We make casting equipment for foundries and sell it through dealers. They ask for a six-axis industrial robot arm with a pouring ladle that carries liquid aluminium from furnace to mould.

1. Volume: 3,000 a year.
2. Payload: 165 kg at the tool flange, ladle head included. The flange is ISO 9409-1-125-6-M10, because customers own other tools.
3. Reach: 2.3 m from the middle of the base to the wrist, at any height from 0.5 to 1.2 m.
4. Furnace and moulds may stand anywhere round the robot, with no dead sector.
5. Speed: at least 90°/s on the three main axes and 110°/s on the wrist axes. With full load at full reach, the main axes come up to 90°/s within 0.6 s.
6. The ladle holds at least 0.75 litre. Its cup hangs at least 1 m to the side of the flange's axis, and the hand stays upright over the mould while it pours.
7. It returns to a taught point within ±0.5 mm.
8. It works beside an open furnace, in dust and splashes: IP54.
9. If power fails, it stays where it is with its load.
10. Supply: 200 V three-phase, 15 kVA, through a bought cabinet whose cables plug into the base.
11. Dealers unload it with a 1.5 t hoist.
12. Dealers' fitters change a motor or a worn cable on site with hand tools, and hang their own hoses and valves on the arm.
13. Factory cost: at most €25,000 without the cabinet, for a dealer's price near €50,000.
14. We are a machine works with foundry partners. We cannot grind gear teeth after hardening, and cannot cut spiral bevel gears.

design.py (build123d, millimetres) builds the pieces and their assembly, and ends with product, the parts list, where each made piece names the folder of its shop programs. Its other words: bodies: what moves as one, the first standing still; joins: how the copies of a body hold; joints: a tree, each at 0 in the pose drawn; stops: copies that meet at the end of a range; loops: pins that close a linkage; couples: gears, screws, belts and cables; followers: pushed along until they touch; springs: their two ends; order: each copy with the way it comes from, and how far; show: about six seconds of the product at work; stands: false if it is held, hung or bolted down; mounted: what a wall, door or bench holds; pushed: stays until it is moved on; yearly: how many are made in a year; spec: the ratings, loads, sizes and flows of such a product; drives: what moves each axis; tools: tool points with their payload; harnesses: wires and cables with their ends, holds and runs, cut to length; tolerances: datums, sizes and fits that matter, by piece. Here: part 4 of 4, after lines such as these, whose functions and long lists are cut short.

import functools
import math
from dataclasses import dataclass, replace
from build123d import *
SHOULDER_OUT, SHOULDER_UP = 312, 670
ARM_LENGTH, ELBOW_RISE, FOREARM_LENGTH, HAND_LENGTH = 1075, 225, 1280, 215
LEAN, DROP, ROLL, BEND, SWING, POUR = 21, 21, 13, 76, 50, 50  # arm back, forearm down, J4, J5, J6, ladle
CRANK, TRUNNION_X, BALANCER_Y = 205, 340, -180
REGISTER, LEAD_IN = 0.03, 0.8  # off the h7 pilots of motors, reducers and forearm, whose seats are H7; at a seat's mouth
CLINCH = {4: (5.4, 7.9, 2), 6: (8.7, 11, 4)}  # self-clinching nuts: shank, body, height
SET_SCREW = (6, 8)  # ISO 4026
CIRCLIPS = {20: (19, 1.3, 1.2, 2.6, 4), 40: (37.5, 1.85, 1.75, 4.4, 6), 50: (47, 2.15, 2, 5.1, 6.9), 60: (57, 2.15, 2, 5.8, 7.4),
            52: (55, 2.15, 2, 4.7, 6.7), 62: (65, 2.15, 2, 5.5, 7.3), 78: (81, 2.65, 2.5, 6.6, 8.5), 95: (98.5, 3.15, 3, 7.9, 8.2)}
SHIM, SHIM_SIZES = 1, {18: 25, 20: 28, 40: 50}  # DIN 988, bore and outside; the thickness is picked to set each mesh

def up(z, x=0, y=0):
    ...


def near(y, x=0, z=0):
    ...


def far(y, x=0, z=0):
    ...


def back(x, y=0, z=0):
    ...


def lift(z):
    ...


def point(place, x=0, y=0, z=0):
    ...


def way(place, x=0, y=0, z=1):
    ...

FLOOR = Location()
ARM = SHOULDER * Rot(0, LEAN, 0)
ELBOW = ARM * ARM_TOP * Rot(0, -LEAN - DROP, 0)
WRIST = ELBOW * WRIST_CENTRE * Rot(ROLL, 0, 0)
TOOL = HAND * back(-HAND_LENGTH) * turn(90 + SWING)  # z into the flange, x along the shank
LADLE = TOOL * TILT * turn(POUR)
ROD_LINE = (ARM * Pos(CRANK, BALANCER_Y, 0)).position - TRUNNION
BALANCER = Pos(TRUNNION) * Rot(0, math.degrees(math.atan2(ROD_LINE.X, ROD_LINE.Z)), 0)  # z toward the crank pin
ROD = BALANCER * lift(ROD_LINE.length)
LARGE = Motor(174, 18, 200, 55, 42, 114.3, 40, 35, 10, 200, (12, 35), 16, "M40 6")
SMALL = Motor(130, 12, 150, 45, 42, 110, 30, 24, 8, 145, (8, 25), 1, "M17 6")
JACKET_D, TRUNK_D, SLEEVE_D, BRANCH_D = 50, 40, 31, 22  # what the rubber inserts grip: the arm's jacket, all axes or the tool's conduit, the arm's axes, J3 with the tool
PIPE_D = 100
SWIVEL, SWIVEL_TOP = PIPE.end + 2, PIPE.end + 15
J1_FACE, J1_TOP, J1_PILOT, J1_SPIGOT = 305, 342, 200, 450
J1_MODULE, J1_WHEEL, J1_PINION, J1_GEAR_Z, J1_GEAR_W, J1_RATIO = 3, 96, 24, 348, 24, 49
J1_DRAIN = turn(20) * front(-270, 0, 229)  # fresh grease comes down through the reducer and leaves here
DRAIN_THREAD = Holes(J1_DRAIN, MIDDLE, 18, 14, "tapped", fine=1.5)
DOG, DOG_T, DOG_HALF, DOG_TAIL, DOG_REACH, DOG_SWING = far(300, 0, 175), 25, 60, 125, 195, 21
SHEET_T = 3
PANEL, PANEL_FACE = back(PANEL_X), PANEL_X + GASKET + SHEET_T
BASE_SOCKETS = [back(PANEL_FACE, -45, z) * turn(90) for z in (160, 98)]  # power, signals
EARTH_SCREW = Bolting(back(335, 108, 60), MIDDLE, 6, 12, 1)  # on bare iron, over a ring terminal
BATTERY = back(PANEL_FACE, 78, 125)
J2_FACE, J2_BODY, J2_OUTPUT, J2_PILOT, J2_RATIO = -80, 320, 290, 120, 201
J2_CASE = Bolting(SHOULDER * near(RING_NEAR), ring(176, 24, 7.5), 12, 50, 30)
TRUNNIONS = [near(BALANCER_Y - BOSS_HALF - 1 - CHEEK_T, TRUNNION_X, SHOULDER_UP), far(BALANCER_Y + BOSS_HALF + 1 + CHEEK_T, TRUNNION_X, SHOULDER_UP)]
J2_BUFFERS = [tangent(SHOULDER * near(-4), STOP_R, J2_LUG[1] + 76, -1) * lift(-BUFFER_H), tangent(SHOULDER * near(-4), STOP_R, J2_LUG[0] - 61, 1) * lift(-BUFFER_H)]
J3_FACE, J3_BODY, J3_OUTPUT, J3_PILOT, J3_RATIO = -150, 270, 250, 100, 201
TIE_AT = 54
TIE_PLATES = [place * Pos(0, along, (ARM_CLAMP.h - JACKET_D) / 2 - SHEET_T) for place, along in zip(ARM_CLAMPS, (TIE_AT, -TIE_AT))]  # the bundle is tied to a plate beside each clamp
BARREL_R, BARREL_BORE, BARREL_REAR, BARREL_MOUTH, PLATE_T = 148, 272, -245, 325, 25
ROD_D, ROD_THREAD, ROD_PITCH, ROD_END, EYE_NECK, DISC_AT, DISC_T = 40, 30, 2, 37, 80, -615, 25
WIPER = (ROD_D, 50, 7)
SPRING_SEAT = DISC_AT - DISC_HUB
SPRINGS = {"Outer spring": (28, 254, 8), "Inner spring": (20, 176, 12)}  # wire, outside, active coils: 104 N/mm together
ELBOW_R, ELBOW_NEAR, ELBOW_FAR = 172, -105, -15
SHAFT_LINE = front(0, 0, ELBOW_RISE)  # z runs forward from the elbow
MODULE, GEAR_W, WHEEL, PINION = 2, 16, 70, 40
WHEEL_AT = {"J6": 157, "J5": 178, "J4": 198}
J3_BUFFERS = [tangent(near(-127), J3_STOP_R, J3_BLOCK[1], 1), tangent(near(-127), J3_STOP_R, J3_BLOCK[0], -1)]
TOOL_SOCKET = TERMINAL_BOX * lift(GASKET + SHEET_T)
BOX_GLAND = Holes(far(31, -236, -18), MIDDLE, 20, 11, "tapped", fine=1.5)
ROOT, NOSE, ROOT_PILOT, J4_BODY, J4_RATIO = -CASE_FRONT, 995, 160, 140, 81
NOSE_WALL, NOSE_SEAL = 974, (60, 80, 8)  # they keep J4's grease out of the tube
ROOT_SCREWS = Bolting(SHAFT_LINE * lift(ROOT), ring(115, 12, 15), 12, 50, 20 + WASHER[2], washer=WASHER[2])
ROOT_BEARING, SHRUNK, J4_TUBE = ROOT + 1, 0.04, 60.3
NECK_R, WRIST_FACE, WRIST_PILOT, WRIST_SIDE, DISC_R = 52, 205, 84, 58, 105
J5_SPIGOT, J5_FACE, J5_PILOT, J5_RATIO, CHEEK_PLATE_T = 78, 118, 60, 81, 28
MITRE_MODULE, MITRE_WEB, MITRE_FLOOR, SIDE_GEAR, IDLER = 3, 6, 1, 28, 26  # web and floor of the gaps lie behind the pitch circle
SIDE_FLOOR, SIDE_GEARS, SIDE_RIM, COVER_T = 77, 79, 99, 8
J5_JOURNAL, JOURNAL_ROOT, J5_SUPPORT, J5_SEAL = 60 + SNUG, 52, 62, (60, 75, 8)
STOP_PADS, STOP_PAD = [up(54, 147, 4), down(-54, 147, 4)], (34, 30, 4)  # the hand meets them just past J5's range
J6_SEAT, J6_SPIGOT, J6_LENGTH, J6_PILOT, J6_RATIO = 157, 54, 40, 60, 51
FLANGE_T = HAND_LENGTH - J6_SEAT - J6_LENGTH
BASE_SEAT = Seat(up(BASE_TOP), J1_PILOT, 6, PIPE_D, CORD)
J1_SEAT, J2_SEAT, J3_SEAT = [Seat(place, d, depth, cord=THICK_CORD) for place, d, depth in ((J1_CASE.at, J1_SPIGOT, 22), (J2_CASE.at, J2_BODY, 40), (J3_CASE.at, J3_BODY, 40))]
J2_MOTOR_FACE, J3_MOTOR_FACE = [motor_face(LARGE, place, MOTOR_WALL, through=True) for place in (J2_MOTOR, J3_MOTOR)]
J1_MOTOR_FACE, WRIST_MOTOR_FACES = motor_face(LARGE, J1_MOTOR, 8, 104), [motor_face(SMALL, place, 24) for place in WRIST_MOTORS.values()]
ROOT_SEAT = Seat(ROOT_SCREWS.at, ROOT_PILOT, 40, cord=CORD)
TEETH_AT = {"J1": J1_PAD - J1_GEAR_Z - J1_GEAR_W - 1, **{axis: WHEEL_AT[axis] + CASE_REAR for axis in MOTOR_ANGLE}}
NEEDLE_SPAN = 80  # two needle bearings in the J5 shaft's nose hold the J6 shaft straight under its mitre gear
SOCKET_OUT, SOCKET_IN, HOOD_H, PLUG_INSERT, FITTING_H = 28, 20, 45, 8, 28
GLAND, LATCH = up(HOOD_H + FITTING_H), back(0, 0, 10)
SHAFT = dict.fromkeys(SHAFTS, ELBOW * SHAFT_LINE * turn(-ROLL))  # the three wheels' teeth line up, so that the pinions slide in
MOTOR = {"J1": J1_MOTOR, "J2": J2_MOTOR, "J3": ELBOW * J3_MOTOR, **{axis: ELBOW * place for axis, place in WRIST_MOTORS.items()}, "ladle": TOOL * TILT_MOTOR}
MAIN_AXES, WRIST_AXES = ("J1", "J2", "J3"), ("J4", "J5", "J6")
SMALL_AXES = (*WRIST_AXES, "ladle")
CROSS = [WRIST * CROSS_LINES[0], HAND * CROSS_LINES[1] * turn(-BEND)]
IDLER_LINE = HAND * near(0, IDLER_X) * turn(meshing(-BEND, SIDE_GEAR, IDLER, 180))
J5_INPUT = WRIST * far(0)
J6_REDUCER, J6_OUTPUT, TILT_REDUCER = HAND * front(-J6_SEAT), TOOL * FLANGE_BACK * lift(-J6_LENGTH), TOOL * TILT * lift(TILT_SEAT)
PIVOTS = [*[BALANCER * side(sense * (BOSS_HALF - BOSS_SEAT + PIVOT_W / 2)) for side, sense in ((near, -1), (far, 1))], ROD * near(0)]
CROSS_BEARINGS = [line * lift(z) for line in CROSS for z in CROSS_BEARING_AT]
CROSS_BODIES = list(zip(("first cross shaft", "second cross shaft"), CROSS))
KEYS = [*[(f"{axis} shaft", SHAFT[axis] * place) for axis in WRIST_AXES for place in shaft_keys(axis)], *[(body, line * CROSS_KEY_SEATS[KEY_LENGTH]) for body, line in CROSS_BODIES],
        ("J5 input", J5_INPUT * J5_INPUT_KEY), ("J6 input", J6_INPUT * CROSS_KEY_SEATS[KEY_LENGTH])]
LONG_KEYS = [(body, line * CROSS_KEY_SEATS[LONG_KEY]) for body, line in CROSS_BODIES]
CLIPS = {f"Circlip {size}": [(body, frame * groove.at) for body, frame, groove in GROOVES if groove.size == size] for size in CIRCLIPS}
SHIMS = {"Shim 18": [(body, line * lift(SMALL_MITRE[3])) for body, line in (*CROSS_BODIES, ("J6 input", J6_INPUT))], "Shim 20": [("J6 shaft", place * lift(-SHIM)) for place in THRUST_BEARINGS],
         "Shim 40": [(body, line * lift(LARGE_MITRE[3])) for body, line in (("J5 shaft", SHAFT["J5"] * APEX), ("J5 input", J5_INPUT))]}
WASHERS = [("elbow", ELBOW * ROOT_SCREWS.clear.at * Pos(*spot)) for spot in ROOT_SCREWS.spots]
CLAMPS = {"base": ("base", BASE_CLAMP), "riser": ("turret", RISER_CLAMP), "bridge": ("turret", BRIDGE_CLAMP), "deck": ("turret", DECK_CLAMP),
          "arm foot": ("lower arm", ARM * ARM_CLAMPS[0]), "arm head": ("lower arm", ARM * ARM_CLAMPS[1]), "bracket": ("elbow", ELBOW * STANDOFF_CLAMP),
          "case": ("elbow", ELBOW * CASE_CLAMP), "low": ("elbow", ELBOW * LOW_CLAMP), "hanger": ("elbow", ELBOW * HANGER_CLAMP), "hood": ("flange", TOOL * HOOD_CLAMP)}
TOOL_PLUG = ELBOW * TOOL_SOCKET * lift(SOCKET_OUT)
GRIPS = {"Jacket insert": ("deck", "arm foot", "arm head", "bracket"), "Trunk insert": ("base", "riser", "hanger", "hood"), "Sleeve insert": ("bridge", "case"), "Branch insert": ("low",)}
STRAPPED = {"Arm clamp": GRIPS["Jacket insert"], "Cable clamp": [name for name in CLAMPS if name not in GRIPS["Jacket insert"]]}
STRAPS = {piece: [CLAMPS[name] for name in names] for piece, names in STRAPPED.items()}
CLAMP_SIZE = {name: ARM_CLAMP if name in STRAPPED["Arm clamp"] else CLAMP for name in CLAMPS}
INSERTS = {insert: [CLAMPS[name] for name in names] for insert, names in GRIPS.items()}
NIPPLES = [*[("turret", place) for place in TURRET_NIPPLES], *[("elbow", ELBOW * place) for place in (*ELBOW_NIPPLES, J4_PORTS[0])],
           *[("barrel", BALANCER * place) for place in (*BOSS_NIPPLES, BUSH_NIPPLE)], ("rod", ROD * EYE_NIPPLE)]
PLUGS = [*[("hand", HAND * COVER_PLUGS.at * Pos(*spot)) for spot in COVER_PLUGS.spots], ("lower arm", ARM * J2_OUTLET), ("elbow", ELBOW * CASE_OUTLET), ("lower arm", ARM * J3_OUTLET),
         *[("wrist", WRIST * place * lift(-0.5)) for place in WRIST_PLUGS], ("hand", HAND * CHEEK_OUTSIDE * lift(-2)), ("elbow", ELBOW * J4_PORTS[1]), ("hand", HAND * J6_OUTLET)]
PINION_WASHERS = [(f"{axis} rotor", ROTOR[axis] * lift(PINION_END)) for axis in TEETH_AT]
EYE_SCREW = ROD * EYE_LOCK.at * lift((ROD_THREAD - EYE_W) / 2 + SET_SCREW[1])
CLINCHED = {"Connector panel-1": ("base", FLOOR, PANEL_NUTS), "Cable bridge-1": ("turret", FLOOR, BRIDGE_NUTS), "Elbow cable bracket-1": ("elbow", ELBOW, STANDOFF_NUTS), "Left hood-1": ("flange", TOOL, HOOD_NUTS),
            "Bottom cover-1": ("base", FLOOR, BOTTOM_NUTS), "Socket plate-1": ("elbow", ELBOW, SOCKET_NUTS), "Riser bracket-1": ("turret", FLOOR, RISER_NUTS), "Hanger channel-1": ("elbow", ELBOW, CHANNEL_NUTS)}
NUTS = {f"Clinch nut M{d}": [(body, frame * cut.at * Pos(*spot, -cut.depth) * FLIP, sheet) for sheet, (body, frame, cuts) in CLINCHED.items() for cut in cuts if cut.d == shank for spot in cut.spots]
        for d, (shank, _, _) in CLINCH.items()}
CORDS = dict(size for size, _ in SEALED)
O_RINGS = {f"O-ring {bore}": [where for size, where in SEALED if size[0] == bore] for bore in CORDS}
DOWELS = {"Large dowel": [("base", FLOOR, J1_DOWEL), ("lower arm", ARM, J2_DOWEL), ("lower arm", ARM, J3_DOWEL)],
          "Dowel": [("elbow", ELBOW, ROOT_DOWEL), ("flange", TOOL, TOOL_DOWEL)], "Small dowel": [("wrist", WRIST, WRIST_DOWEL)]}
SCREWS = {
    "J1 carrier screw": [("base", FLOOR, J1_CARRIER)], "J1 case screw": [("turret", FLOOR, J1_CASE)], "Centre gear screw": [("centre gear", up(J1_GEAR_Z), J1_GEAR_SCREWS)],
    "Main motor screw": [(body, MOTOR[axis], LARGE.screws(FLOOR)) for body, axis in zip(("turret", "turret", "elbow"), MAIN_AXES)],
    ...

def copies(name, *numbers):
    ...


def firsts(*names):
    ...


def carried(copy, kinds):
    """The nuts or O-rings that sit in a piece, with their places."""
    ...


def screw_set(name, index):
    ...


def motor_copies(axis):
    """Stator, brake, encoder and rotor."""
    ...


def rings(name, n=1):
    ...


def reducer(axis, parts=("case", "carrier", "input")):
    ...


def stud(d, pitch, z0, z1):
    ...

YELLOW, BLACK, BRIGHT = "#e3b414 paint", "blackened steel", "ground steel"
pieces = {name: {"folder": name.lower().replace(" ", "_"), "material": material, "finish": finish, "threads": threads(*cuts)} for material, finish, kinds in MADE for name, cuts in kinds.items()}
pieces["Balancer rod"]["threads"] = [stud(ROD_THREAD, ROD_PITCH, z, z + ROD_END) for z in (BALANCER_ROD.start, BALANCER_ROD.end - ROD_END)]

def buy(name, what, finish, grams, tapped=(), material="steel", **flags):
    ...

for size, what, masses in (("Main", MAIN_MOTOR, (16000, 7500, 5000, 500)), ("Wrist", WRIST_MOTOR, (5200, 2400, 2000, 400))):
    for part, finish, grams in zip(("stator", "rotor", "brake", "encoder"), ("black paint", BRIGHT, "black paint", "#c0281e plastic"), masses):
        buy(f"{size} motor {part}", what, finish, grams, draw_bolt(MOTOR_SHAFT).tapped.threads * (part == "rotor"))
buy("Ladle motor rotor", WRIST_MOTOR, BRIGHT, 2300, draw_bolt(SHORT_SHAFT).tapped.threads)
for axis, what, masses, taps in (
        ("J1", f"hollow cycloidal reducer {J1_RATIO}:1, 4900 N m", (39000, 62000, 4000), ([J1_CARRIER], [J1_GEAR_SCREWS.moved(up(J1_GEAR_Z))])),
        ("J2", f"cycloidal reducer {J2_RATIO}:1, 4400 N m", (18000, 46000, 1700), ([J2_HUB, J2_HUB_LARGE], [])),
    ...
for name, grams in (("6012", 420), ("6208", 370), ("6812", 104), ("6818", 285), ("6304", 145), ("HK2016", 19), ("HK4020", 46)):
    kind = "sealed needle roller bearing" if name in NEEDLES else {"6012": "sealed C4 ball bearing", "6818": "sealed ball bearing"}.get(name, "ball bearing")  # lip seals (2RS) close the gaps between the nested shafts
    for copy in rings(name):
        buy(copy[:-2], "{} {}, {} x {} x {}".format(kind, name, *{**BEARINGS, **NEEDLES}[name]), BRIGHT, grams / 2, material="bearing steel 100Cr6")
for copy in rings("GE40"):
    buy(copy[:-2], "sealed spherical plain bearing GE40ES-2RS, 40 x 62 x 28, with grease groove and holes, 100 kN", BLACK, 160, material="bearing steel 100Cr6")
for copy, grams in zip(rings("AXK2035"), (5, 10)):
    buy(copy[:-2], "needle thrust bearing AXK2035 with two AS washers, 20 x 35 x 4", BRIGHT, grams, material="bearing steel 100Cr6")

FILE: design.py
for name, size, grams in (("Pipe seal", (PIPE_D, 120, 12), 91), ("J4 seal", NOSE_SEAL, 36), ("J5 seal", J5_SEAL, 28)):
    buy(name, "rotary shaft seal {} x {} x {}, type A, nbr".format(*size), "black rubber", grams, material="rubber NBR")
buy("Rod wiper", "metal-cased rod wiper {} x {} x {}, nbr".format(*WIPER), "black rubber", 12, material="rubber NBR")
buy("Pipe boot", f"slit conical cable grommet for a 90 bore, neck {TRUNK_D}", "black rubber", 55, material="rubber NBR")
for name, bore, grams in zip(INSERTS, (JACKET_D, TRUNK_D, SLEEVE_D, BRANCH_D), (78, 42, 70, 92)):
    buy(name, f"slit rubber insert for a cable clamp, bore {bore}", "black rubber", grams, material="rubber NBR")
buy("Cable gland", "cable gland M20x1.5, nickel-plated brass, IP68, clamps 8 to 13", "nickel", 38, [stud(BOX_GLAND.d, BOX_GLAND.pitch, 0, -9)], "brass")
buy("J2 buffer", "rubber buffer 50 x 30 with stud M10", "black rubber", 120, [stud(10, 1.5, 0, -28)], "rubber")
buy("J3 buffer", "rubber buffer 40 x 30 with stud M8", "black rubber", 75, [stud(8, 1.25, 0, -23)], "rubber")  # in a runaway the cast lugs take the blow, and the buffers are renewed
buy("Rod nut", "prevailing-torque nut ISO 10513 M30x2", BLACK, 260, [{**stud(ROD_THREAD, ROD_PITCH, 0, ROD_THREAD), "male": False}])
buy("Key", "parallel key 6 x 6 x 14 with round ends, DIN 6885", BRIGHT, 3.6)
buy("Long key", "parallel key 6 x 6 x 20 with round ends, DIN 6885", BRIGHT, 5.3)
buy("Cheek dowel", "hardened dowel ISO 8735 12 m6 x 45, with pulling thread M6", BRIGHT, 38)
buy("Grease nipple", "cone grease nipple M10x1, DIN 71412", "zinc steel", 7, [stud(10, 1, 0, -5.5)])
buy("Grease plug", "taper screw plug DIN906 M10x1, steel, hexagon socket 5", BLACK, 4, [stud(10, 1, 0, -8)])
buy("Drain plug", "taper screw plug DIN906 M18x1.5, steel, hexagon socket 8", BLACK, 17, [stud(DRAIN_THREAD.d, DRAIN_THREAD.pitch, 0, -10)])
buy("Power socket", "modular heavy-duty panel socket, size 24 B, 500 V: 12 poles of 40 A, 16 of 16 A, 17 of 10 A, and earth", "#a9adb0 paint", 420, material="aluminium")
buy("Panel socket", "heavy-duty panel socket, size 10 B, 42 poles and earth, 10 A 250 V", "#a9adb0 paint", 180, material="aluminium")
buy("Tool plug", "heavy-duty hood plug, size 10 B, with top entry and conduit fitting, 250 V", "#a9adb0 paint", 220, material="aluminium")
buy("Battery box", "panel battery case with lid, 4 x D cell, 6 V, for the encoders' memory", "black plastic", 700, material="ABS")
# Cap screws are of class 12.9. They and the set screws go in with thread lock, which also seals the holes that reach a grease room
pieces.update({name: {"bought": "ISO4762 M{0.d}x{0.length}".format(sets[0][2]), "finish": BLACK} for name, sets in SCREWS.items()})
for size, (groove, width, t, breadth, _) in CIRCLIPS.items():
    buy(f"Circlip {size}", f"{'shaft circlip DIN 471' if groove < size else 'bore circlip DIN 472'} {size} x {t}, groove {groove} x {width}", BLACK, round(0.02 * size * t * breadth, 1), material="spring steel", flexible=True)
for bore, outside in SHIM_SIZES.items():
    buy(f"Shim {bore}", f"shim ring DIN 988 {bore} x {outside} x {SHIM}", BRIGHT, round(0.006 * (outside ** 2 - bore ** 2), 1))
pieces["Washer"] = {"bought": "ISO7089 M12", "finish": BLACK}
pieces.update({f"O-ring {bore}": {"bought": f"ORING {bore}x{cord}"} for bore, cord in CORDS.items()})
pieces.update({"Set screw": {"bought": "ISO4026 M{}x{}".format(*SET_SCREW), "finish": BLACK}, **{f"Clinch nut M{d}": {"bought": f"CLINCH M{d}"} for d in CLINCH}})
pieces.update({name: {"bought": f"ISO2338 {sets[0][2].d}x{2 * sets[0][2].d}"} for name, sets in DOWELS.items()})

bodies = {
    "base": firsts("Base", "Cable pipe", "J1 reducer carrier", "Connector panel", "Battery box", "Stop pin", "Power socket", "Panel socket", "Panel gasket", "Bottom cover", "Bottom gasket", "Drain plug"),
    "stop dog": firsts("Stop dog"),
    "turret": firsts("Turret", "J1 reducer case", "J2 reducer case", "Pipe seal", "Cable bridge", "Riser bracket", "6818 outer ring") + copies("J2 buffer", 1, 2) + copies("Trunnion pin", 1, 2) + copies("GE40 inner ring", 1, 2)
    + motor_copies("J1")[:3] + motor_copies("J2")[:3],
    "cable swivel": firsts("6818 inner ring", "Pipe boot"),
    "centre gear": firsts("Centre gear", "J1 reducer input"),
    "lower arm": firsts("Lower arm", "J2 reducer carrier", "J3 reducer carrier", "Crank pin", "Arm cable cover") + ["GE40 inner ring-3", *copies("Tie plate", 1, 2)],
    "barrel": firsts("Balancer barrel", "Balancer plate", "Balancer cover", "Guide bush", "Rod wiper") + copies("GE40 outer ring", 1, 2),
    "rod": firsts("Balancer rod", "Rod eye", "Spring disc", "Rod nut", "Set screw") + ["GE40 outer ring-3"],
    "elbow": firsts("Elbow housing", "Forearm", "J3 reducer case", "J4 reducer case", "Motor guard", "Elbow cable bracket", "Cable hanger", "Hanger channel", "6012 outer ring", "Tool plug")
    + [*firsts("J4 seal", "Socket plate", "Socket gasket", "Cable gland"), "Panel socket-2", *copies("J3 buffer", 1, 2), *[copy for axis in ("J3", *WRIST_AXES) for copy in motor_copies(axis)[:3]]],
    "J4 shaft": firsts("J4 shaft", "J4 wheel", "J4 reducer input", "6012 inner ring") + rings("HK4020"),
    "J5 shaft": firsts("J5 shaft", "J5 wheel", "J5 mitre gear", "6208 inner ring", "Inner spacer") + rings("HK2016", 1) + rings("HK2016", 2) + rings("HK2016", 4) + copies("AXK2035 washer", 1, 2),
    "J6 shaft": firsts("J6 shaft", "J6 wheel", "J6 mitre gear") + copies("AXK2035 needles", 1, 2),
    "wrist": firsts("Wrist body", "J4 reducer carrier", "J5 reducer case", "6208 outer ring", "Outer spacer", "6812 inner ring") + copies("6304 outer ring", 1, 2) + copies("Stop pad", 1, 2),
    "J5 input": ["J5 reducer input-1", "J5 mitre gear-2"],
    "first cross shaft": ["Cross shaft-1", "J6 mitre gear-2", "Side gear-1", *copies("6304 inner ring", 1, 2)],
    "hand": firsts("Wrist housing", "Cheek plate", "Gear cover", "J5 reducer carrier", "J6 reducer case", "Idler pin", "J5 seal", "6812 outer ring") + copies("6304 outer ring", 3, 4) + copies("Cheek dowel", 1, 2),
    "idler": firsts("Idler gear") + rings("HK2016", 3),
    "second cross shaft": ["Cross shaft-2", "J6 mitre gear-3", "Side gear-2", *copies("6304 inner ring", 3, 4)],
    "J6 input": ["J6 reducer input-1", "J6 mitre gear-4"],
    "flange": firsts("Tool flange", "J6 reducer carrier", "Tool adapter", "Tool bulkhead", "Right hood", "Left hood", "Ladle reducer case") + motor_copies("ladle")[:3],
    "ladle": firsts("Heat shield", "Ladle reducer carrier", "Ladle plate", "Ladle shank", "Ladle cup"),
}
ON_ROTOR = {axis: f"{axis} pinion-1" if axis in TEETH_AT else f"{axis.capitalize()} reducer input-1" for axis in MOTOR}
bodies.update({f"{axis} rotor": [motor_copies(axis)[3], gear] for axis, gear in ON_ROTOR.items()})
for name, sets in SCREWS.items():
    for index, (body, _, _) in enumerate(sets):
        bodies[body] += screw_set(name, index)
for name, places in {"Key": KEYS, "Long key": LONG_KEYS, "Washer": WASHERS, "Grease nipple": NIPPLES, "Grease plug": PLUGS, "Pinion washer": PINION_WASHERS,
                     **STRAPS, **INSERTS, **CLIPS, **SHIMS, **DOWELS, **NUTS, **O_RINGS}.items():
    for n, (body, *_) in enumerate(places, 1):
        bodies[body] += copies(name, n)

# Clocking dowels, keys, seals, clinch nuts and the small needle cups bring their own oversize, and are drawn at their nominal size
PRESSED = {
    "Base-1": firsts("Cable pipe", "Large dowel", "Stop pin"), "6818 inner ring-1": ["Pipe boot-1"], "Turret-1": firsts("Pipe seal", "6818 outer ring"), "Lower arm-1": copies("Large dowel", 2, 3),
    "Balancer plate-1": ["Guide bush-1"], "Guide bush-1": ["Rod wiper-1"], "Balancer barrel-1": copies("GE40 outer ring", 1, 2), "Rod eye-1": ["GE40 outer ring-3"],
    "Elbow housing-1": ["Dowel-1"], "Forearm-1": firsts("6012 outer ring", "J4 seal"), "J4 reducer carrier-1": ["Small dowel-1"], "Tool flange-1": ["Dowel-2"],
    "J4 shaft-1": firsts("J4 wheel", "J4 reducer input", "6012 inner ring", "HK4020 cup") + copies("Key", 1, 2),
    "J5 shaft-1": firsts("J5 wheel", "J5 mitre gear", "6208 inner ring") + copies("HK2016 cup", 1, 2, 4) + copies("Key", 3, 4),
    "J6 shaft-1": firsts("J6 wheel", "J6 mitre gear") + copies("Key", 5, 6), "J5 reducer input-1": ["J5 mitre gear-2"], "J6 reducer input-1": ["J6 mitre gear-4"],
    **{f"Cross shaft-{n}": [f"J6 mitre gear-{n + 1}", f"Key-{n + 6}", f"Long key-{n}", *copies("6304 inner ring", 2 * n - 1, 2 * n)] for n in (1, 2)},
    "Idler gear-1": ["HK2016 cup-3"], "Wrist housing-1": firsts("Idler pin", "J5 seal") + copies("Cheek dowel", 1, 2), "Wrist body-1": ["6812 inner ring-1"], "Cheek plate-1": copies("Cheek dowel", 1, 2),
    **{sheet: [copy for copy, _ in carried(sheet, NUTS)] for sheet in CLINCHED},
}
joins = [[copy, seat, "press"] for seat, held in PRESSED.items() for copy in held]
joins += [["Tool plug-1", "Panel socket-2", "snap"]]  # two levers latch it
INSERT_IN, STRAP_ON = [{name: f"{piece}-{n}" for piece, names in kinds.items() for n, name in enumerate(names, 1)} for kinds in (GRIPS, STRAPPED)]
joins += [[INSERT_IN[name], STRAP_ON[name], "clamp"] for name in CLAMPS]
joins += [[pad, "Wrist body-1", "glue"] for pad in copies("Stop pad", 1, 2)]
joins += [["Ladle shank-1", "Ladle plate-1", "weld"], ["Ladle cup-1", "Ladle shank-1", "weld"], ["Right hood-1", "Left hood-1", "weld"]]  # TIG fillets


def hinge(name, on, moves, place, travel=None, drawn=0):
    return {"name": name, "type": "hinge", "on": on, "moves": moves, "at": point(place), "axis": way(place), **({"range": [end - drawn for end in travel]} if travel else {})}


def spinning(body, on, place):
    return hinge(body, on, body, place)


ROD_SHORTEST = TRUNNION_X + SHOULDER_OUT - CRANK
joints = [
    hinge("J1", "base", "turret", up(J1_FACE), (-180, 180)),
    hinge("J2", "turret", "lower arm", J2_CASE.at, (-60, 75), -LEAN),
    hinge("J3", "lower arm", "elbow", ELBOW * far(ELBOW_NEAR), (-75, 180), -LEAN - DROP),  # with J2, over 360 degrees against the floor
    hinge("J4", "elbow", "wrist", ELBOW * back(-NOSE, 0, ELBOW_RISE), (-360, 360), ROLL),
    hinge("J5", "wrist", "hand", J5_INPUT, (-125, 125), -BEND),
    hinge("J6", "hand", "flange", TOOL * lift(FLANGE_T), (-360, 360), SWING),
    hinge("ladle", "flange", "ladle", TILT_REDUCER, (-135, 135), POUR),
    hinge("stop dog", "base", "stop dog", DOG, (-DOG_SWING, DOG_SWING)),
    hinge("balancer", "turret", "barrel", BALANCER * far(0), (-14, 30)),
    {"name": "balancer rod", "type": "slide", "on": "barrel", "moves": "rod", "at": point(BALANCER, z=BARREL_MOUTH), "axis": way(BALANCER), "range": [round(ROD_SHORTEST - ROD_LINE.length + out) for out in (-1, 186)]},
    *[spinning(f"{axis} rotor", on, MOTOR[axis]) for axis, on in zip(MOTOR, ["turret"] * 2 + ["elbow"] * 4 + ["flange"])],
    spinning("centre gear", "turret", up(J1_GEAR_Z)), spinning("cable swivel", "turret", up(SWIVEL)),
    *[spinning(f"{axis} shaft", "elbow", SHAFT[axis] * lift(WHEEL_AT[axis])) for axis in WRIST_AXES],
    spinning("J5 input", "wrist", J5_INPUT * lift(WRIST_SIDE)), spinning("first cross shaft", "wrist", CROSS_BEARINGS[1]), spinning("idler", "hand", IDLER_LINE * lift(SIDE_GEARS)),
    spinning("second cross shaft", "hand", CROSS_BEARINGS[3]), spinning("J6 input", "hand", J6_REDUCER),
]


def geared(follows, drive, ratio, *between):
    return {"follows": follows, "drive": drive, "ratio": ratio, "between": list(between)}

# Each wrist train is given with the other two axes at rest. J4 also carries the mitre gears of J5 and J6 round, and J5 the side gears; the controller takes that out
couples = [
    *[{**geared(follows, axis, ratio, *reducer(axis.capitalize(), ("input", "case" if axis == "J1" else "carrier"))), "unit": True} for follows, axis, ratio in (
        ("centre gear", "J1", J1_RATIO), ("J2 rotor", "J2", J2_RATIO), ("J3 rotor", "J3", J3_RATIO), ("J4 shaft", "J4", -J4_RATIO),
        ("J5 input", "J5", J5_RATIO), ("J6 input", "J6", -J6_RATIO), ("ladle rotor", "ladle", J6_RATIO))],
    geared("J1 rotor", "centre gear", J1_WHEEL / J1_PINION, "J1 pinion-1", "Centre gear-1"),
    geared("J5 shaft", "J5 input", 1, *copies("J5 mitre gear", 1, 2)),
    geared("second cross shaft", "J6 input", -1, *copies("J6 mitre gear", 3, 4)),
    geared("idler", "second cross shaft", -SIDE_GEAR / IDLER, "Idler gear-1", "Side gear-2"),
    geared("first cross shaft", "idler", -IDLER / SIDE_GEAR, "Side gear-1", "Idler gear-1"),
    geared("J6 shaft", "first cross shaft", 1, *copies("J6 mitre gear", 1, 2)),
    *[geared(f"{axis} rotor", f"{axis} shaft", -WHEEL / PINION, ON_ROTOR[axis], f"{axis} wheel-1") for axis in WRIST_AXES],
]
# Rated and peak N m, within both motor x ratio x 0.85 and what the reducer bears; degrees a second. The balancer comes on top of J2's.
RATINGS = {"J1": (4900, 12000, 105), "J2": (4400, 11000, 105), "J3": (3700, 9200, 105), "J4": (960, 2400, 130), "J5": (960, 2400, 130), "J6": (560, 1400, 210), "ladle": (340, 850, 120)}


# ---------------------------------------------------------------- tolerances
def registers(*seats):
    """H7 seats that set gear centres, each with the zone that its axis keeps to. The first one's face and bore are the datums."""
    first = seats[0][0]
    return {"general": "ISO 2768-mK", "datums": [point(first.at, first.d / 2 + 8), point(first.at, first.d / 2, 0, -first.depth / 2)],
            "features": [{"at": point(seat.at, seat.d / 2, 0, -seat.depth / 2), "size": "H7", "position": zone, "ra": 1.6} for seat, zone in seats]}


IN_LINE, ACROSS = 0.03, 0.05  # seats of one holding, and of two
ON_PILOT = point(ROOT_SCREWS.at, (ROOT_PILOT - REGISTER) / 2, 0, -4)
tolerances = {"Turret": registers((J2_SEAT, IN_LINE), (J2_MOTOR_FACE[1], IN_LINE), (J1_SEAT, ACROSS), (J1_MOTOR_FACE[1], ACROSS)),
              "Elbow housing": registers((J3_SEAT, IN_LINE), (J3_MOTOR_FACE[1], IN_LINE), (ROOT_SEAT, ACROSS), *[(face[1], ACROSS) for face in WRIST_MOTOR_FACES]),
              "Base": registers((BASE_SEAT, ACROSS)),
              "Forearm": {"general": "ISO 2768-mK", "datums": [point(ROOT_SCREWS.at, ROOT_PILOT / 2 + 8), ON_PILOT],
                          "features": [{"at": ON_PILOT, "size": [-0.01, REGISTER]}, {"at": point(SHAFT_LINE, (95 - SHRUNK) / 2, 0, ROOT_BEARING + 9), "size": "JS6", "ra": 1.6}]}}  # 160 h7, 95 P6


# ---------------------------------------------------------------- order of assembly
def put(what, place=None, travel=60):
    """From where the place's z points, or from the opposite side if travel is negative."""
    step = {"put": [what] if isinstance(what, str) else what}
    return {**step, "from": way(place, z=math.copysign(1, travel)), "travel": abs(travel)} if place else step


def screw_in(name, index=0):
    _, frame, b = SCREWS[name][index]
    return put(screw_set(name, index), frame * b.at, b.length + b.sink + 2)


def screw_in_round(name, washers=()):
    """Screws and washers beside a neck come in from the side, one by one."""
    _, frame, b = SCREWS[name][0]
    return [{"put": [copy], "path": [way(frame * b.at, z=b.length + 2), way(frame * b.at, 2 * x, 2 * y, 0)]} for kind in (washers, screw_set(name, 0)) for copy, (x, y) in zip(kind, b.spots)]


def aside(name, steps, place, travel):
    return [{"group": name, "steps": steps}, put("@" + name, place, travel)]


def with_nuts(sheet):
    return [put(sheet), *[put(copy, place, 6) for copy, place in carried(sheet, NUTS)]]


def with_rings(housing):
    return [put(housing), *[put(copy, place, 6) for copy, place in carried(housing, O_RINGS)]]


def plug_in(*numbers):
    return [put(f"Grease plug-{n}", PLUGS[n - 1][1], 12) for n in numbers]


def fit_motor(axis, travel):
    name, index = ("Main motor screw", MAIN_AXES.index(axis)) if axis in MAIN_AXES else ("Wrist motor screw", SMALL_AXES.index(axis))
    washer = [put(f"Pinion washer-{n}", MOTOR[axis], 20) for n, own in enumerate(TEETH_AT, 1) if own == axis]
    bench = [put(motor_copies(axis)), put(ON_ROTOR[axis], MOTOR[axis], 80), *washer, screw_in("Draw bolt", list(MOTOR).index(axis))]
    return [*aside(f"{axis} motor", bench, MOTOR[axis], -travel), screw_in(name, index)]


def key_in(*numbers):
    return put(copies("Key", *numbers), KEYS[numbers[0] - 1][1], 10)


def nipple_in(*numbers):
    return [put(f"Grease nipple-{n}", NIPPLES[n - 1][1], 10) for n in numbers]


def close_clamps(*names, out=()):
    return [step for n, (name, (_, place)) in enumerate(CLAMPS.items()) if name in names
            for step in (put(INSERT_IN[name], place, 20), {"put": [STRAP_ON[name]], "path": [way(place, z=CLAMP_SIZE[name].h + 7), *out]}, screw_in("Clamp screw", n))]


def cross_shaft_in(n):
    steps = [put(f"Cross shaft-{n}"), put(rings("6304", 2 * n - 1), SIDE, -40), put(rings("6304", 2 * n), SIDE, 50), put(f"Shim 18-{n}", SIDE, -30), key_in(n + 6),
             put(f"J6 mitre gear-{n + 1}", SIDE, -30), put(f"Long key-{n}", LONG_KEYS[n - 1][1], 10)]
    return [*aside(CROSS_BODIES[n - 1][0], steps, SIDE, 100), put(f"Circlip 52-{n}", SIDE, 40)]


FORWARD, J3_AXIS, SIDE = SHAFT["J4"], ELBOW * near(0), CROSS[0]
HOUSED = ("case", "carrier")
pedestal = [
    put(reducer("J1")), put("Centre gear-1", FLOOR), screw_in("Centre gear screw"), *aside("turret", [*with_rings("Turret-1"), put(rings("6818"), FLOOR, -120), put("Pipe seal-1", FLOOR, -100)], FLOOR, 120), screw_in("J1 case screw"),
    *aside("base", [*with_rings("Base-1"), put(firsts("Cable pipe", "Large dowel"), FLOOR), put("Stop pin-1", DOG, 90)], FLOOR, -200), screw_in("J1 carrier screw")]
# The harness is clamped to the bottom cover on the bench, and is drawn up through the pipe as the base comes down on it.
foot = [
    *with_nuts("Bottom cover-1"), put("Bottom gasket-1", FLOOR, 10), *close_clamps("base"), *aside("pedestal", pedestal, FLOOR, 80), screw_in("Bracket screw", 3),
    put("Pipe boot-1", FLOOR, 30), screw_in("Earth screw")]
panel = [*with_nuts("Connector panel-1"), put(firsts("Power socket", "Panel socket", "Battery box"), BATTERY, 80), *[screw_in("Socket screw", k) for k in range(3)]]
# A press closes the springs. A half ring under the eye then holds the rod out until the crank pin is in, with the arm upright
balancer = [
    put("Balancer rod-1"), put("Spring disc-1", ROD, -80), put("Rod nut-1", ROD, -40), put("Inner spring-1", ROD, 620), put("Outer spring-1", ROD, 620),
    *aside("front plate", [put("Balancer plate-1"), put("Guide bush-1", ROD, 100), put("Rod wiper-1", ROD, 10)], ROD, 200),
    *aside("eye", [put("Rod eye-1"), put(rings("GE40", 3), PIVOTS[2]), put("Circlip 62-1", PIVOTS[2], 20)], ROD, 50), put("Set screw-1", EYE_SCREW, 14),
    *aside("barrel", [put("Balancer barrel-1"), *[put(rings("GE40", n), PIVOTS[n - 1], 40) for n in (1, 2)]], ROD, -620), screw_in("Balancer screw"),
    put("Balancer cover-1", ROD, -20), screw_in("Cover screw", 1), *nipple_in(6, 7, 8, 9)]
# The J6 reducer's input shaft comes loose, and takes its gear on the press before it slides in.
j6_input = [put("J6 reducer input-1"), put("Shim 18-3", J6_REDUCER, -30), key_in(10), put("J6 mitre gear-4", J6_REDUCER, -30)]
# Liquid sealant closes the gear cover and the face of the ladle's reducer, which is packed with grease
hand = [
    *with_rings("Wrist housing-1"), put("J5 seal-1", SIDE), *cross_shaft_in(2),
    *aside("J6 reducer", [put(reducer("J6", HOUSED)), *aside("J6 input", j6_input, J6_REDUCER, -40)], J6_REDUCER, 50), screw_in("J6 case screw")]
wrist_body = [*with_rings("Wrist body-1"), *cross_shaft_in(1)]
outer_shaft = [put("J4 shaft-1"), put("Circlip 60-3", FORWARD, -110), put(rings("6012"), FORWARD, -110), put("Circlip 60-2", FORWARD, -90)]
forearm = [  # its root is warmed to 100 C to take the bearing
    *with_rings("Forearm-1"), *aside("outer shaft", outer_shaft, FORWARD, -780), put("Circlip 95-1", FORWARD, -90), put("J4 seal-1", FORWARD, 80), put("Circlip 60-1", FORWARD, -30), key_in(1, 2),
    put(rings("HK4020"), FORWARD, -30), put("J4 wheel-1", FORWARD, -30),
    *aside("J4 reducer", [put(reducer("J4")), put("Small dowel-1", FORWARD, 20)], FORWARD, 60), screw_in("J4 case screw"),
    put("J5 shaft-1", FORWARD, -1100), put(rings("HK2016", 1), FORWARD, -30), put(rings("HK2016", 4), FORWARD, NEEDLE_SPAN + 30), put(rings("HK2016", 2), FORWARD, 30), put("Circlip 40-1", FORWARD, -30), put("Circlip 40-2", FORWARD, 120),
    put("Outer spacer-1", FORWARD, 170), put(rings("6208"), FORWARD, 120), put("Inner spacer-1", FORWARD, 100), put("Shim 40-1", FORWARD, 30), key_in(3, 4),
    put("J5 wheel-1", FORWARD, -30), put("J5 mitre gear-1", FORWARD, 30),
    *aside("inner shaft", [put("J6 shaft-1"), put(rings("AXK2035", 1), FORWARD, 30), put("Shim 20-1", FORWARD, 30), key_in(6), put("J6 mitre gear-1", FORWARD, 30)], FORWARD, 1120),
    put(rings("AXK2035", 2), FORWARD, -30), put("Shim 20-2", FORWARD, -30), key_in(5), put("J6 wheel-1", FORWARD, -40),
    *aside("wrist body", wrist_body, FORWARD, 200), *screw_in_round("Wrist screw"), *[put(f"Stop pad-{n}", WRIST * STOP_PADS[n - 1], 20) for n in (1, 2)],
    *aside("J5 reducer", [put(reducer("J5")), put("Shim 40-2", SIDE, 30), {"put": ["Key-9"], "path": [way(KEYS[8][1], z=5), way(SIDE, z=40)]}, put("J5 mitre gear-2", SIDE, 30)], SIDE, -50), screw_in("J5 case screw"),
    *aside("hand", hand, SIDE, 240), put(rings("6812"), SIDE), put("Circlip 78-1", SIDE, 40),
    *aside("cheek", with_rings("Cheek plate-1"), SIDE, -30), put(copies("Cheek dowel", 1, 2), SIDE, -50), screw_in("Cheek screw"), screw_in("Cheek screw", 1),
    put(copies("Side gear", 1, 2), SIDE, 30), put(copies("Circlip 20", 1, 2), SIDE, 10),
    *aside("idler", [put("Idler gear-1"), put(rings("HK2016", 3), SIDE, 30)], SIDE, 30), put("Idler pin-1", SIDE, 50),
    put("Gear cover-1", SIDE, 20), screw_in("Gear cover screw"), *plug_in(1, 2, 3, 7, 8, 9, 10, 11), *nipple_in(5),
    put("Tool flange-1", TOOL, -30), screw_in("Output screw"), put("Dowel-2", TOOL, -20)]
elbow = [
    *with_rings("Elbow housing-1"), put("Dowel-1", FORWARD, 20), *[put(f"J3 buffer-{n}", ELBOW * J3_BUFFERS[n - 1], 25) for n in (1, 2)], put("Cable gland-1", far(0), 15),
    put(reducer("J3", HOUSED), J3_AXIS, 120), screw_in("Case screw", 1)]
hood = [*with_nuts("Left hood-1"), put("Right hood-1", TOOL * near(0), 30), *close_clamps("hood", out=[way(TOOL, 200, 0, 0)])]  # the tool's cable goes in before its clamp
hanger = [*with_nuts("Hanger channel-1"), put("Cable hanger-1", J3_AXIS, 20), screw_in("Clamp screw", len(CLAMPS))]
head = [
    *with_rings("Tool bulkhead-1"), put(reducer("Ladle", HOUSED), TILT_REDUCER, 30), screw_in("J6 case screw", 1), *fit_motor("ladle", 60),
    *aside("hood", hood, TILT_REDUCER, -300), screw_in("Cover screw", 4), screw_in("Cover screw", 5)]
order = [
    {"group": "foot", "steps": foot}, put("@foot"), put("Stop dog-1", DOG, 40), put("Circlip 50-1", DOG, 15),
    put("Panel gasket-1", PANEL, 10), *aside("panel", panel, PANEL, 250), screw_in("Bracket screw", 2),
    *aside("bridge", with_nuts("Cable bridge-1"), far(0), 30), screw_in("Cover screw"),
    *aside("riser", with_nuts("Riser bracket-1"), FLOOR, 20), screw_in("Cover screw", 6), *close_clamps("riser", "bridge", "deck"),
    *fit_motor("J1", 97)[:-1], {"put": screw_set("Main motor screw", 0), "path": [[0, 0, 290], [0, 250, 0]]},
    *[put(f"J2 buffer-{n}", J2_BUFFERS[n - 1], 30) for n in (1, 2)], *nipple_in(1, 2), put(reducer("J2", HOUSED), near(0), 80), screw_in("Case screw"),
    *aside("lower arm", [*with_rings("Lower arm-1"), put(copies("Large dowel", 2, 3), far(0), 20)], near(0), 40), screw_in("J2 hub screw"), screw_in("J2 large hub screw"), *fit_motor("J2", 150),
    *plug_in(4), put("Drain plug-1", J1_DRAIN, 15), *aside("balancer", balancer, ROD, -550), *[step for n in (1, 2) for step in (put(f"Trunnion pin-{n}", TRUNNIONS[n - 1], 65), screw_in("Pin screw", n - 1))],
    put("Crank pin-1", near(0), 110), screw_in("Pin screw", 2),
    *aside("elbow", elbow, far(0), 60), screw_in("J3 hub screw"), screw_in("J3 large hub screw"), *fit_motor("J3", 130),
    *aside("forearm", forearm, FORWARD, 160), *screw_in_round("Forearm screw", copies("Washer", *range(1, len(WASHERS) + 1))), *[step for axis in WRIST_AXES for step in fit_motor(axis, 105)],
    *nipple_in(3, 4), *plug_in(5, 6), *aside("bracket", with_nuts("Elbow cable bracket-1"), J3_AXIS, 20), screw_in("Cover screw", 3),
    put(copies("Tie plate", 1, 2), near(0), 20), screw_in("Cover screw", 7), screw_in("Cover screw", 8), *close_clamps("arm foot", "arm head", "bracket", "case", "low"),
    put("Socket gasket-1", FORWARD, 10), *aside("socket plate", with_nuts("Socket plate-1"), FORWARD, 20), screw_in("Bracket screw", 4), put("Panel socket-2", FORWARD, 30), screw_in("Tool socket screw"),
    put("Arm cable cover-1", near(0), 20), screw_in("Cover screw", 2), put("Motor guard-1", ELBOW, 380), screw_in("Bracket screw"), *aside("hanger", hanger, J3_AXIS, 20), screw_in("Bracket screw", 1),
    put("Tool adapter-1", TOOL, -30), screw_in("Tool screw"), *aside("ladle head", head, TILT_REDUCER, 30), screw_in("Bulkhead screw"),
    put("Heat shield-1", TILT_REDUCER, 30), screw_in("Output screw", 1), put("Tool plug-1", FORWARD, 30), *close_clamps("hanger"),
    *aside("ladle", [put("Ladle shank-1"), put("Ladle plate-1", LADLE, -30), put("Ladle cup-1", LADLE, 20)], LADLE, 30), screw_in("Ladle screw"),
]

# ---------------------------------------------------------------- wiring
# The cabinet is left out; its two cables end at the base's sockets. Its two-channel stop circuit drops the drives and the brake supply.
#   Motor rail: 200 V three-phase from one amplifier an axis. At 0.83 N m an ampere the rated torques take the rms currents below; peaks of seconds are 2.5 times these.
#     J1, J2 and J3 have 10 mm2 cores, 40 A poles and M40 plugs; the others 2.5 mm2, 16 A poles and M17 plugs.
#     The fine-stranded silicone cores lie loose in their sleeves, so that they bear J1's twist and the foundry's heat.
#   Earth: a core to each motor, the ladle's over the tool socket's leading earth contact; 10 mm2 from the power socket's to the base's earth screw.
#   Brake rail: 90 V DC from the cabinet's brake outputs, 0.4 A each, on two cores to each motor's power plug.
#   Encoder rail: 5 V from the axis card, 0.3 A each, with a twisted serial pair in a screened cable; each screen has its own pole to the cabinet's earth bar.
#     The supply cores are 0.5 mm2 to the arm's motors (6.5 m at most) and 0.75 mm2 to the ladle's (9.9 m): each loses 0.16 V at 60 C, of the 0.25 allowed.
#   Battery rail: 6 V from the battery box, spliced to all seven encoders behind the signal socket, so that they keep their counts with the cabinet unplugged.
#   Service loops: the base's panel comes 250 off its seat with all its leads on, and the tool socket 200.
AMPS = {"J1": 35, "J2": 31, "J3": 26, "J4": 10, "J5": 10, "J6": 9, "ladle": 9.5}
CLAMP_HOLDS = [(name, {"by": INSERT_IN[name], "at": point(place, z=CLAMP_SIZE[name].h / 2), "along": way(place, 0, 1, 0), "after": INSERT_IN[name]}) for name, (_, place) in CLAMPS.items()]
POWER_EARTH, TOOL_EARTH = 46, 43  # the sockets' earth contacts
POWER_POLES = {axis: (*range(4 * k + 1, 4 * k + 5), 29 + 2 * k, 30 + 2 * k) for k, axis in enumerate(MOTOR)}
SIGNAL_POLES = {axis: range(6 * k + 1, 6 * k + 7) for k, axis in enumerate(MOTOR)}
PLUG_POLES, TOOL_POWER_POLES, TOOL_SIGNAL_POLES = range(1, 7), (1, 2, 3, TOOL_EARTH, 5, 6), range(36, 42)


def breakout(frame, at, along):
    return {"at": point(frame, *at), "along": way(frame, *along)}


def led(frame, *points):
    return [point(frame, *p) for p in points]


def motor_plugs(axis, power_exit, encoder_exit):
    motor, (stator, _, encoder, _) = LARGE if axis in MAIN_AXES else SMALL, motor_copies(axis)
    return {f"{axis} {name}": {"on": copy, "by": plug, "at": point(MOTOR[axis] * socket), "out": way(MOTOR[axis] * socket), "row": way(MOTOR[axis], 0, exit[2], -exit[1]), "exit": way(MOTOR[axis], *exit),
                               "keyed": "by length and label", "after": "@hood" if axis == "ladle" else f"@{axis} motor"}
            for name, copy, plug, socket, exit in zip(("power", "encoder"), (stator, encoder), (motor.plug, "M12 8"), motor.sockets, (power_exit, encoder_exit))}


def socket_back(plate, socket, place, after, amps=10):
    return {"on": plate, "drawn": socket, "by": "heavy-duty", "at": point(place, z=-SOCKET_IN), "out": way(place, z=-1), "row": way(place, 0, 1, 0), "amps": amps,
            "fitted_in_place": True, "keyed": "coding pins", "after": after}


def motor_cores(axis):
    size, amps = 10 if axis in MAIN_AXES else 2.5, AMPS[axis]
    return [(f"{axis} U", size, "black", amps), (f"{axis} V", size, "brown", amps), (f"{axis} W", size, "grey", amps), ("PE", size, "green-yellow", 0),
            (f"{axis} brake+", 0.5, "red", 0.4), (f"{axis} brake-", 0.5, "white", 0.4)]


def power_cores(axis, start, poles, end, end_poles):
    return [[net, f"{start}.{a}", f"{end}.{b}", f"{mm2} mm2 silicone {colour}", amps] for (net, mm2, colour, amps), a, b in zip(motor_cores(axis), poles, end_poles)]


def encoder_cable(axis, start, poles, end, end_poles):
    supply, d, jacket = (0.75, 6.5, ", red") if axis == "ladle" else (0.5, 6.1, "")
    cores = [(f"{axis} 5V", supply, "red", 0.3), ("0V", supply, "black", 0.3), (f"{axis} data+", 0.14, "green", 0.02), (f"{axis} data-", 0.14, "yellow", 0.02), ("VBAT", 0.14, "orange", 0.001), ("screen", 0.14, "grey", 0)]
    return {"kind": f"2x{supply} + 4x0.14 screened robot cable{jacket}", "d": d, "from": start, "to": end,
            "cores": [[net, str(a), str(b), f"{colour} {mm2} mm2", amps] for (net, mm2, colour, amps), a, b in zip(cores, poles, end_poles)]}


def run(cover, *via):
    return {"via": list(via), "cover": cover}


def tails(axis, start, power, encoder):
    return [run(HEAT_SLEEVE if axis == "ladle" else "sleeve", start, *power, f"{axis} power"), [start, *encoder, f"{axis} encoder"]]


# The leads lie loose in wide jackets of silicone-coated glass braid, drawn without the ties that lace them
HEAT_SLEEVE, JACKET, ARM_WRAP, TOOL_SLEEVE = "red sleeve", f"red sleeve {JACKET_D - 1}", f"grey sleeve {JACKET_D - 1}", f"red sleeve {TRUNK_D - 1}"
TOOL_CONDUIT = f"red conduit {TRUNK_D - 10}"  # stiffer, where the wrist swings it about
ROBOT_AXES = (*MAIN_AXES, *WRIST_AXES)
BATTERY_NETS = (("VBAT", "orange", 4, 45), ("0V", "black", 1, -5))  # with the core's place in an encoder cable, and where the splice lies
arm_harness = {
    "name": "Arm", "after": "Bottom gasket-1",
    "ends": {"power": socket_back("Connector panel-1", "Power socket-1", BASE_SOCKETS[0], "@panel", 40), "signal": socket_back("Connector panel-1", "Panel socket-1", BASE_SOCKETS[1], "@panel"),
             "tool": socket_back("Socket plate-1", "Panel socket-2", ELBOW * TOOL_SOCKET, "Panel socket-2"),
             "earth": {"on": "Earth screw-1", "by": "ring M6", "at": point(EARTH_SCREW.at), "out": [0, -1, 0], "row": [1, 0, 0], "after": "Earth screw-1"},
             "battery": {"on": "Battery box-1", "by": "Superseal 2", "at": point(BATTERY, z=-62), "out": [-1, 0, 0], "row": [0, 1, 0], "after": "@panel"},
             **{net: {"by": "splice", "at": [265, y, 125], "along": [0, -1, 0]} for net, _, _, y in BATTERY_NETS},
             **motor_plugs("J1", (0, 0, -1), (0, 0, -1)), **motor_plugs("J2", (0, 1, 0), (0, 1, 0)), **motor_plugs("J3", (0, -1, 0), (0, -1, 0)),
             **motor_plugs("J4", (0, 1, 0), (0, 1, 0)), **motor_plugs("J5", (0, 0, 1), (0, 1, 0)), **motor_plugs("J6", (0, 0, 1), (0, -1, 0))},
    "holds": {**dict(CLAMP_HOLDS[:-2]), "arch": breakout(FLOOR, (0, 170, 875), (0, 0, -1)), "J2": breakout(FLOOR, (-160, 290, 510), (-1, 0, 0)),
              **{f"tie {n}": {"tie": f"Tie plate-{n}", **breakout(ARM * place, (0, 0, SHEET_T + JACKET_D / 2), (0, 1, 0)), "after": INSERT_IN["arm foot"]} for n, place in enumerate(TIE_PLATES, 1)},
              "top": breakout(ELBOW, (-184, 70, 420), (0, 1, 0)), "side": breakout(ELBOW, (-184, 200, 330), (0, 0, -1)),
              "gland": {"by": "Cable gland-1", "at": point(ELBOW * BOX_GLAND.at, z=8), "along": [0, 1, 0], "after": "Panel socket-2"}},
    "runs": [
        run("sleeve", "power", 660, [270, -85, 155], [170, -130, 140], [115, -70, 115], [175, -5, 95], [205, 65, 65], "base"),
        run("sleeve", "signal", 665, [270, -85, 90], [165, -130, 70], [110, -70, 50], [175, -5, 35], [210, 65, 30], "base"),
        ["power", 465, [290, -10, 175], [215, 20, 150], [225, 5, 85], [300, 5, 62], "earth"], ["battery", 80, "VBAT", 55, "0V", 165, "signal"],
        run("sleeve", "base", 985, [22, 22, 70], [0, 0, 150], [0, 0, 300], [0, 0, 430], "riser"),
        run("sleeve", "riser", 245, [0, 97, 945], "arch"), run("sleeve", "arch", 260, [20, 160, 795], [70, 105, 772], "bridge"),
        *tails("J1", "arch", (325, [60, 200, 800], [140, 200, 740]), (185,)),
        run("sleeve", "arch", 445, [-50, 185, 790], [-110, 210, 700], [-125, 255, 570], "J2"), *tails("J2", "J2", (150,), (185,)),
        run("sleeve", "bridge", 1160, [260, 110, 720], [250, 150, 560], [215, 70, 445], [215, 0, 432], [205, -180, 425], [110, -305, 425], [-40, -316, 426], "deck"),
        run(JACKET, "deck", 660, [-228, -305, 462], [-280, -290, 570], [-280, -280, 770], "arm foot"),
        run(ARM_WRAP, "arm foot", TIE_AT, "tie 1", 459, *led(ARM, (-52, -272, 420), (-50, -274, 640)), "tie 2", TIE_AT, "arm head"),
        run(JACKET, "arm head", 720, *led(ARM, (50, -305, 990), (65, -355, 1065), (-37, -370, 1105), (-164, -325, 1105)), "bracket"),
        run("yellow sleeve", "bracket", 315, *led(ELBOW, (-255, -195, 375), (-205, -120, 420)), "case"),
        run("sleeve", "case", 101, "top"), *tails("J4", "top", (335, *led(ELBOW, (-100, 130, 425), (-15, 70, 420))), (445, *led(ELBOW, (-80, 150, 410), (70, 80, 405)))),
        run("sleeve", "top", 195, *led(ELBOW, (-184, 170, 405)), "side"),
        *tails("J5", "side", (205, *led(ELBOW, (-130, 205, 270))), (395, *led(ELBOW, (-110, 240, 235), (40, 215, 222)))),
        *tails("J6", "side", (280, *led(ELBOW, (-140, 215, 215))), (415, *led(ELBOW, (-110, 250, 225), (40, 225, 232)))),
        run("sleeve", "side", 181, "low"), *tails("J3", "low", (140,), (205,)), run("shrink", "low", 270, "gland"),
        run("ties", "gland", 300, *led(ELBOW, (-226, -16, -24), (-190, -33, -26), (-155, -31, 8), (-178, -24, 48), (-215, -21, 40)), "tool")],
    "wires": [["PE", f"power.{POWER_EARTH}", "earth.1", "10 mm2 flex green-yellow"], *power_cores("ladle", "power", POWER_POLES["ladle"], "tool", TOOL_POWER_POLES),
              *[core for axis in ROBOT_AXES for core in power_cores(axis, "power", POWER_POLES[axis], f"{axis} power", PLUG_POLES)],
              *[[net, a, b, f"0.34 mm2 {colour}", 0.01] for pin, (net, colour, core, _) in enumerate(BATTERY_NETS, 1)
                for a, b in ((f"battery.{pin}", f"{net}.1"), *[(f"{net}.1", f"signal.{poles[core]}") for poles in SIGNAL_POLES.values()])]],
    "cables": [encoder_cable("ladle", "signal", SIGNAL_POLES["ladle"], "tool", TOOL_SIGNAL_POLES), *[encoder_cable(axis, "signal", SIGNAL_POLES[axis], f"{axis} encoder", PLUG_POLES) for axis in ROBOT_AXES]],
}
tool_harness = {
    "name": "Tool", "after": "Right hood-1",
    "ends": {"plug": {"on": "Panel socket-2", "drawn": "Tool plug-1", "by": "heavy-duty", "amps": 10, "at": point(TOOL_PLUG, z=PLUG_INSERT), "out": way(TOOL_PLUG), "row": [0, 1, 0], "after": "Tool plug-1"},
             **motor_plugs("ladle", (0, 0, -1), (0, 0, -1))},
    "holds": {**dict(CLAMP_HOLDS[-2:]), "motor": breakout(TOOL, (-215, 30, -12), (1, 0, 0)),
              "fitting": {"by": "Tool plug-1", **breakout(TOOL_PLUG * GLAND, (0, 0, -10), (0, 0, 1)), "after": "Tool plug-1"}},
    "runs": [["plug", HOOD_H + FITTING_H - PLUG_INSERT - 10, "fitting"],
             run(TOOL_SLEEVE, "fitting", 880, [-312, -10, 1490], [-255, 25, 1380], [-215, 60, 1260], [-275, 85, 1180], [-360, 90, 1265], [-445, 85, 1390], [-500, 82, 1475], "hanger"),
             run(TOOL_CONDUIT, "hanger", 1760, [-630, 85, 1345], [-645, 105, 1160], [-645, 130, 810], [-695, 130, 640], [-815, 90, 545], [-975, 45, 565], [-1100, 0, 710], [-1135, -20, 890], "hood"),
             run(TOOL_SLEEVE, "hood", 530, *led(TOOL, (-40, 88, -100), (-130, 88, -120), (-240, 75, -150), (-300, 50, -80)), "motor"), *tails("ladle", "motor", (205,), (125,))],
    "cables": [{"kind": "6x2.5 robot cable, red", "d": 10.5, "from": "plug", "to": "ladle power",
                "cores": [[net, str(a), str(b), f"{colour} {mm2} mm2", amps] for (net, mm2, colour, amps), a, b in zip(motor_cores("ladle"), TOOL_POWER_POLES, PLUG_POLES)]},
               encoder_cable("ladle", "plug", TOOL_SIGNAL_POLES, "ladle encoder", PLUG_POLES)],
}

product = {
    "name": "Six-axis industrial robot arm, 165 kg, with a pouring ladle",
    "yearly": 3000,
    "pieces": pieces, "bodies": bodies, "joins": joins, "joints": joints, "couples": couples, "order": order, "harnesses": [arm_harness, tool_harness], "tolerances": tolerances,
    "loops": [{"between": ["rod", "lower arm"], "at": point(ROD), "axis": [0, 1, 0]}],
    "followers": [{"joint": "stop dog", "between": ["Stop dog-1", "Turret-1"], "pushed": True}],
    "stops": [{"joint": "stop dog", "at": angle, "between": ["Stop dog-1", "Base-1"]} for angle in (-DOG_SWING, DOG_SWING)],
    "springs": [{"copy": copy, "from": ["rod", point(ROD, z=SPRING_SEAT)], "to": ["barrel", point(BALANCER, z=BARREL_MOUTH)]} for copy in firsts(*SPRINGS)],
    "drives": [{"joint": axis, "by": motor_copies(axis)[::3], "rated": rated, "peak": peak, "speed": speed, "brake": True, **{"J5": {"with": "J4"}, "J6": {"with": "J5"}}.get(axis, {})}
               for axis, (rated, peak, speed) in RATINGS.items()],  # J6's motor turns with J4 as well as J5
    "tools": [{"on": "Tool flange-1", "at": point(TOOL), "payload_kg": 165}],  # the ladle head is part of these 165 kg
    "show": [
        {"move": {"ladle": -POUR, "J3": 12, "J5": -12}, "seconds": 0.8},
        {"move": {"J1": -70, "J2": 25, "J3": 42, "J4": -ROLL, "J5": -13, "J6": -SWING}, "seconds": 1.4},
        {"move": {"J2": 55, "J3": 48, "J5": -5, "ladle": -POUR - 50}, "seconds": 1},
        {"move": {"J2": 25, "J3": 42, "J5": -13, "ladle": -POUR}, "seconds": 1},
        {"move": {"J1": 0, "J2": 0, "J3": 0, "J4": 0, "J5": 0, "J6": 0}, "seconds": 1.5},
        {"move": {"ladle": 30}, "seconds": 1.2}],
    "stands": False, "mounted": ["Base-1"],
    # 15 kVA is the supply's capacity; the mean draw is about 5 kW
    "spec": {"grams": 1265000, "volts": 200, "watts": 15000, "ip": 54, "mates": [["Tool flange-1", "PCD 125"]]},  # the arm's 1210 kg, and an estimate of 55 kg for the ladle head
}
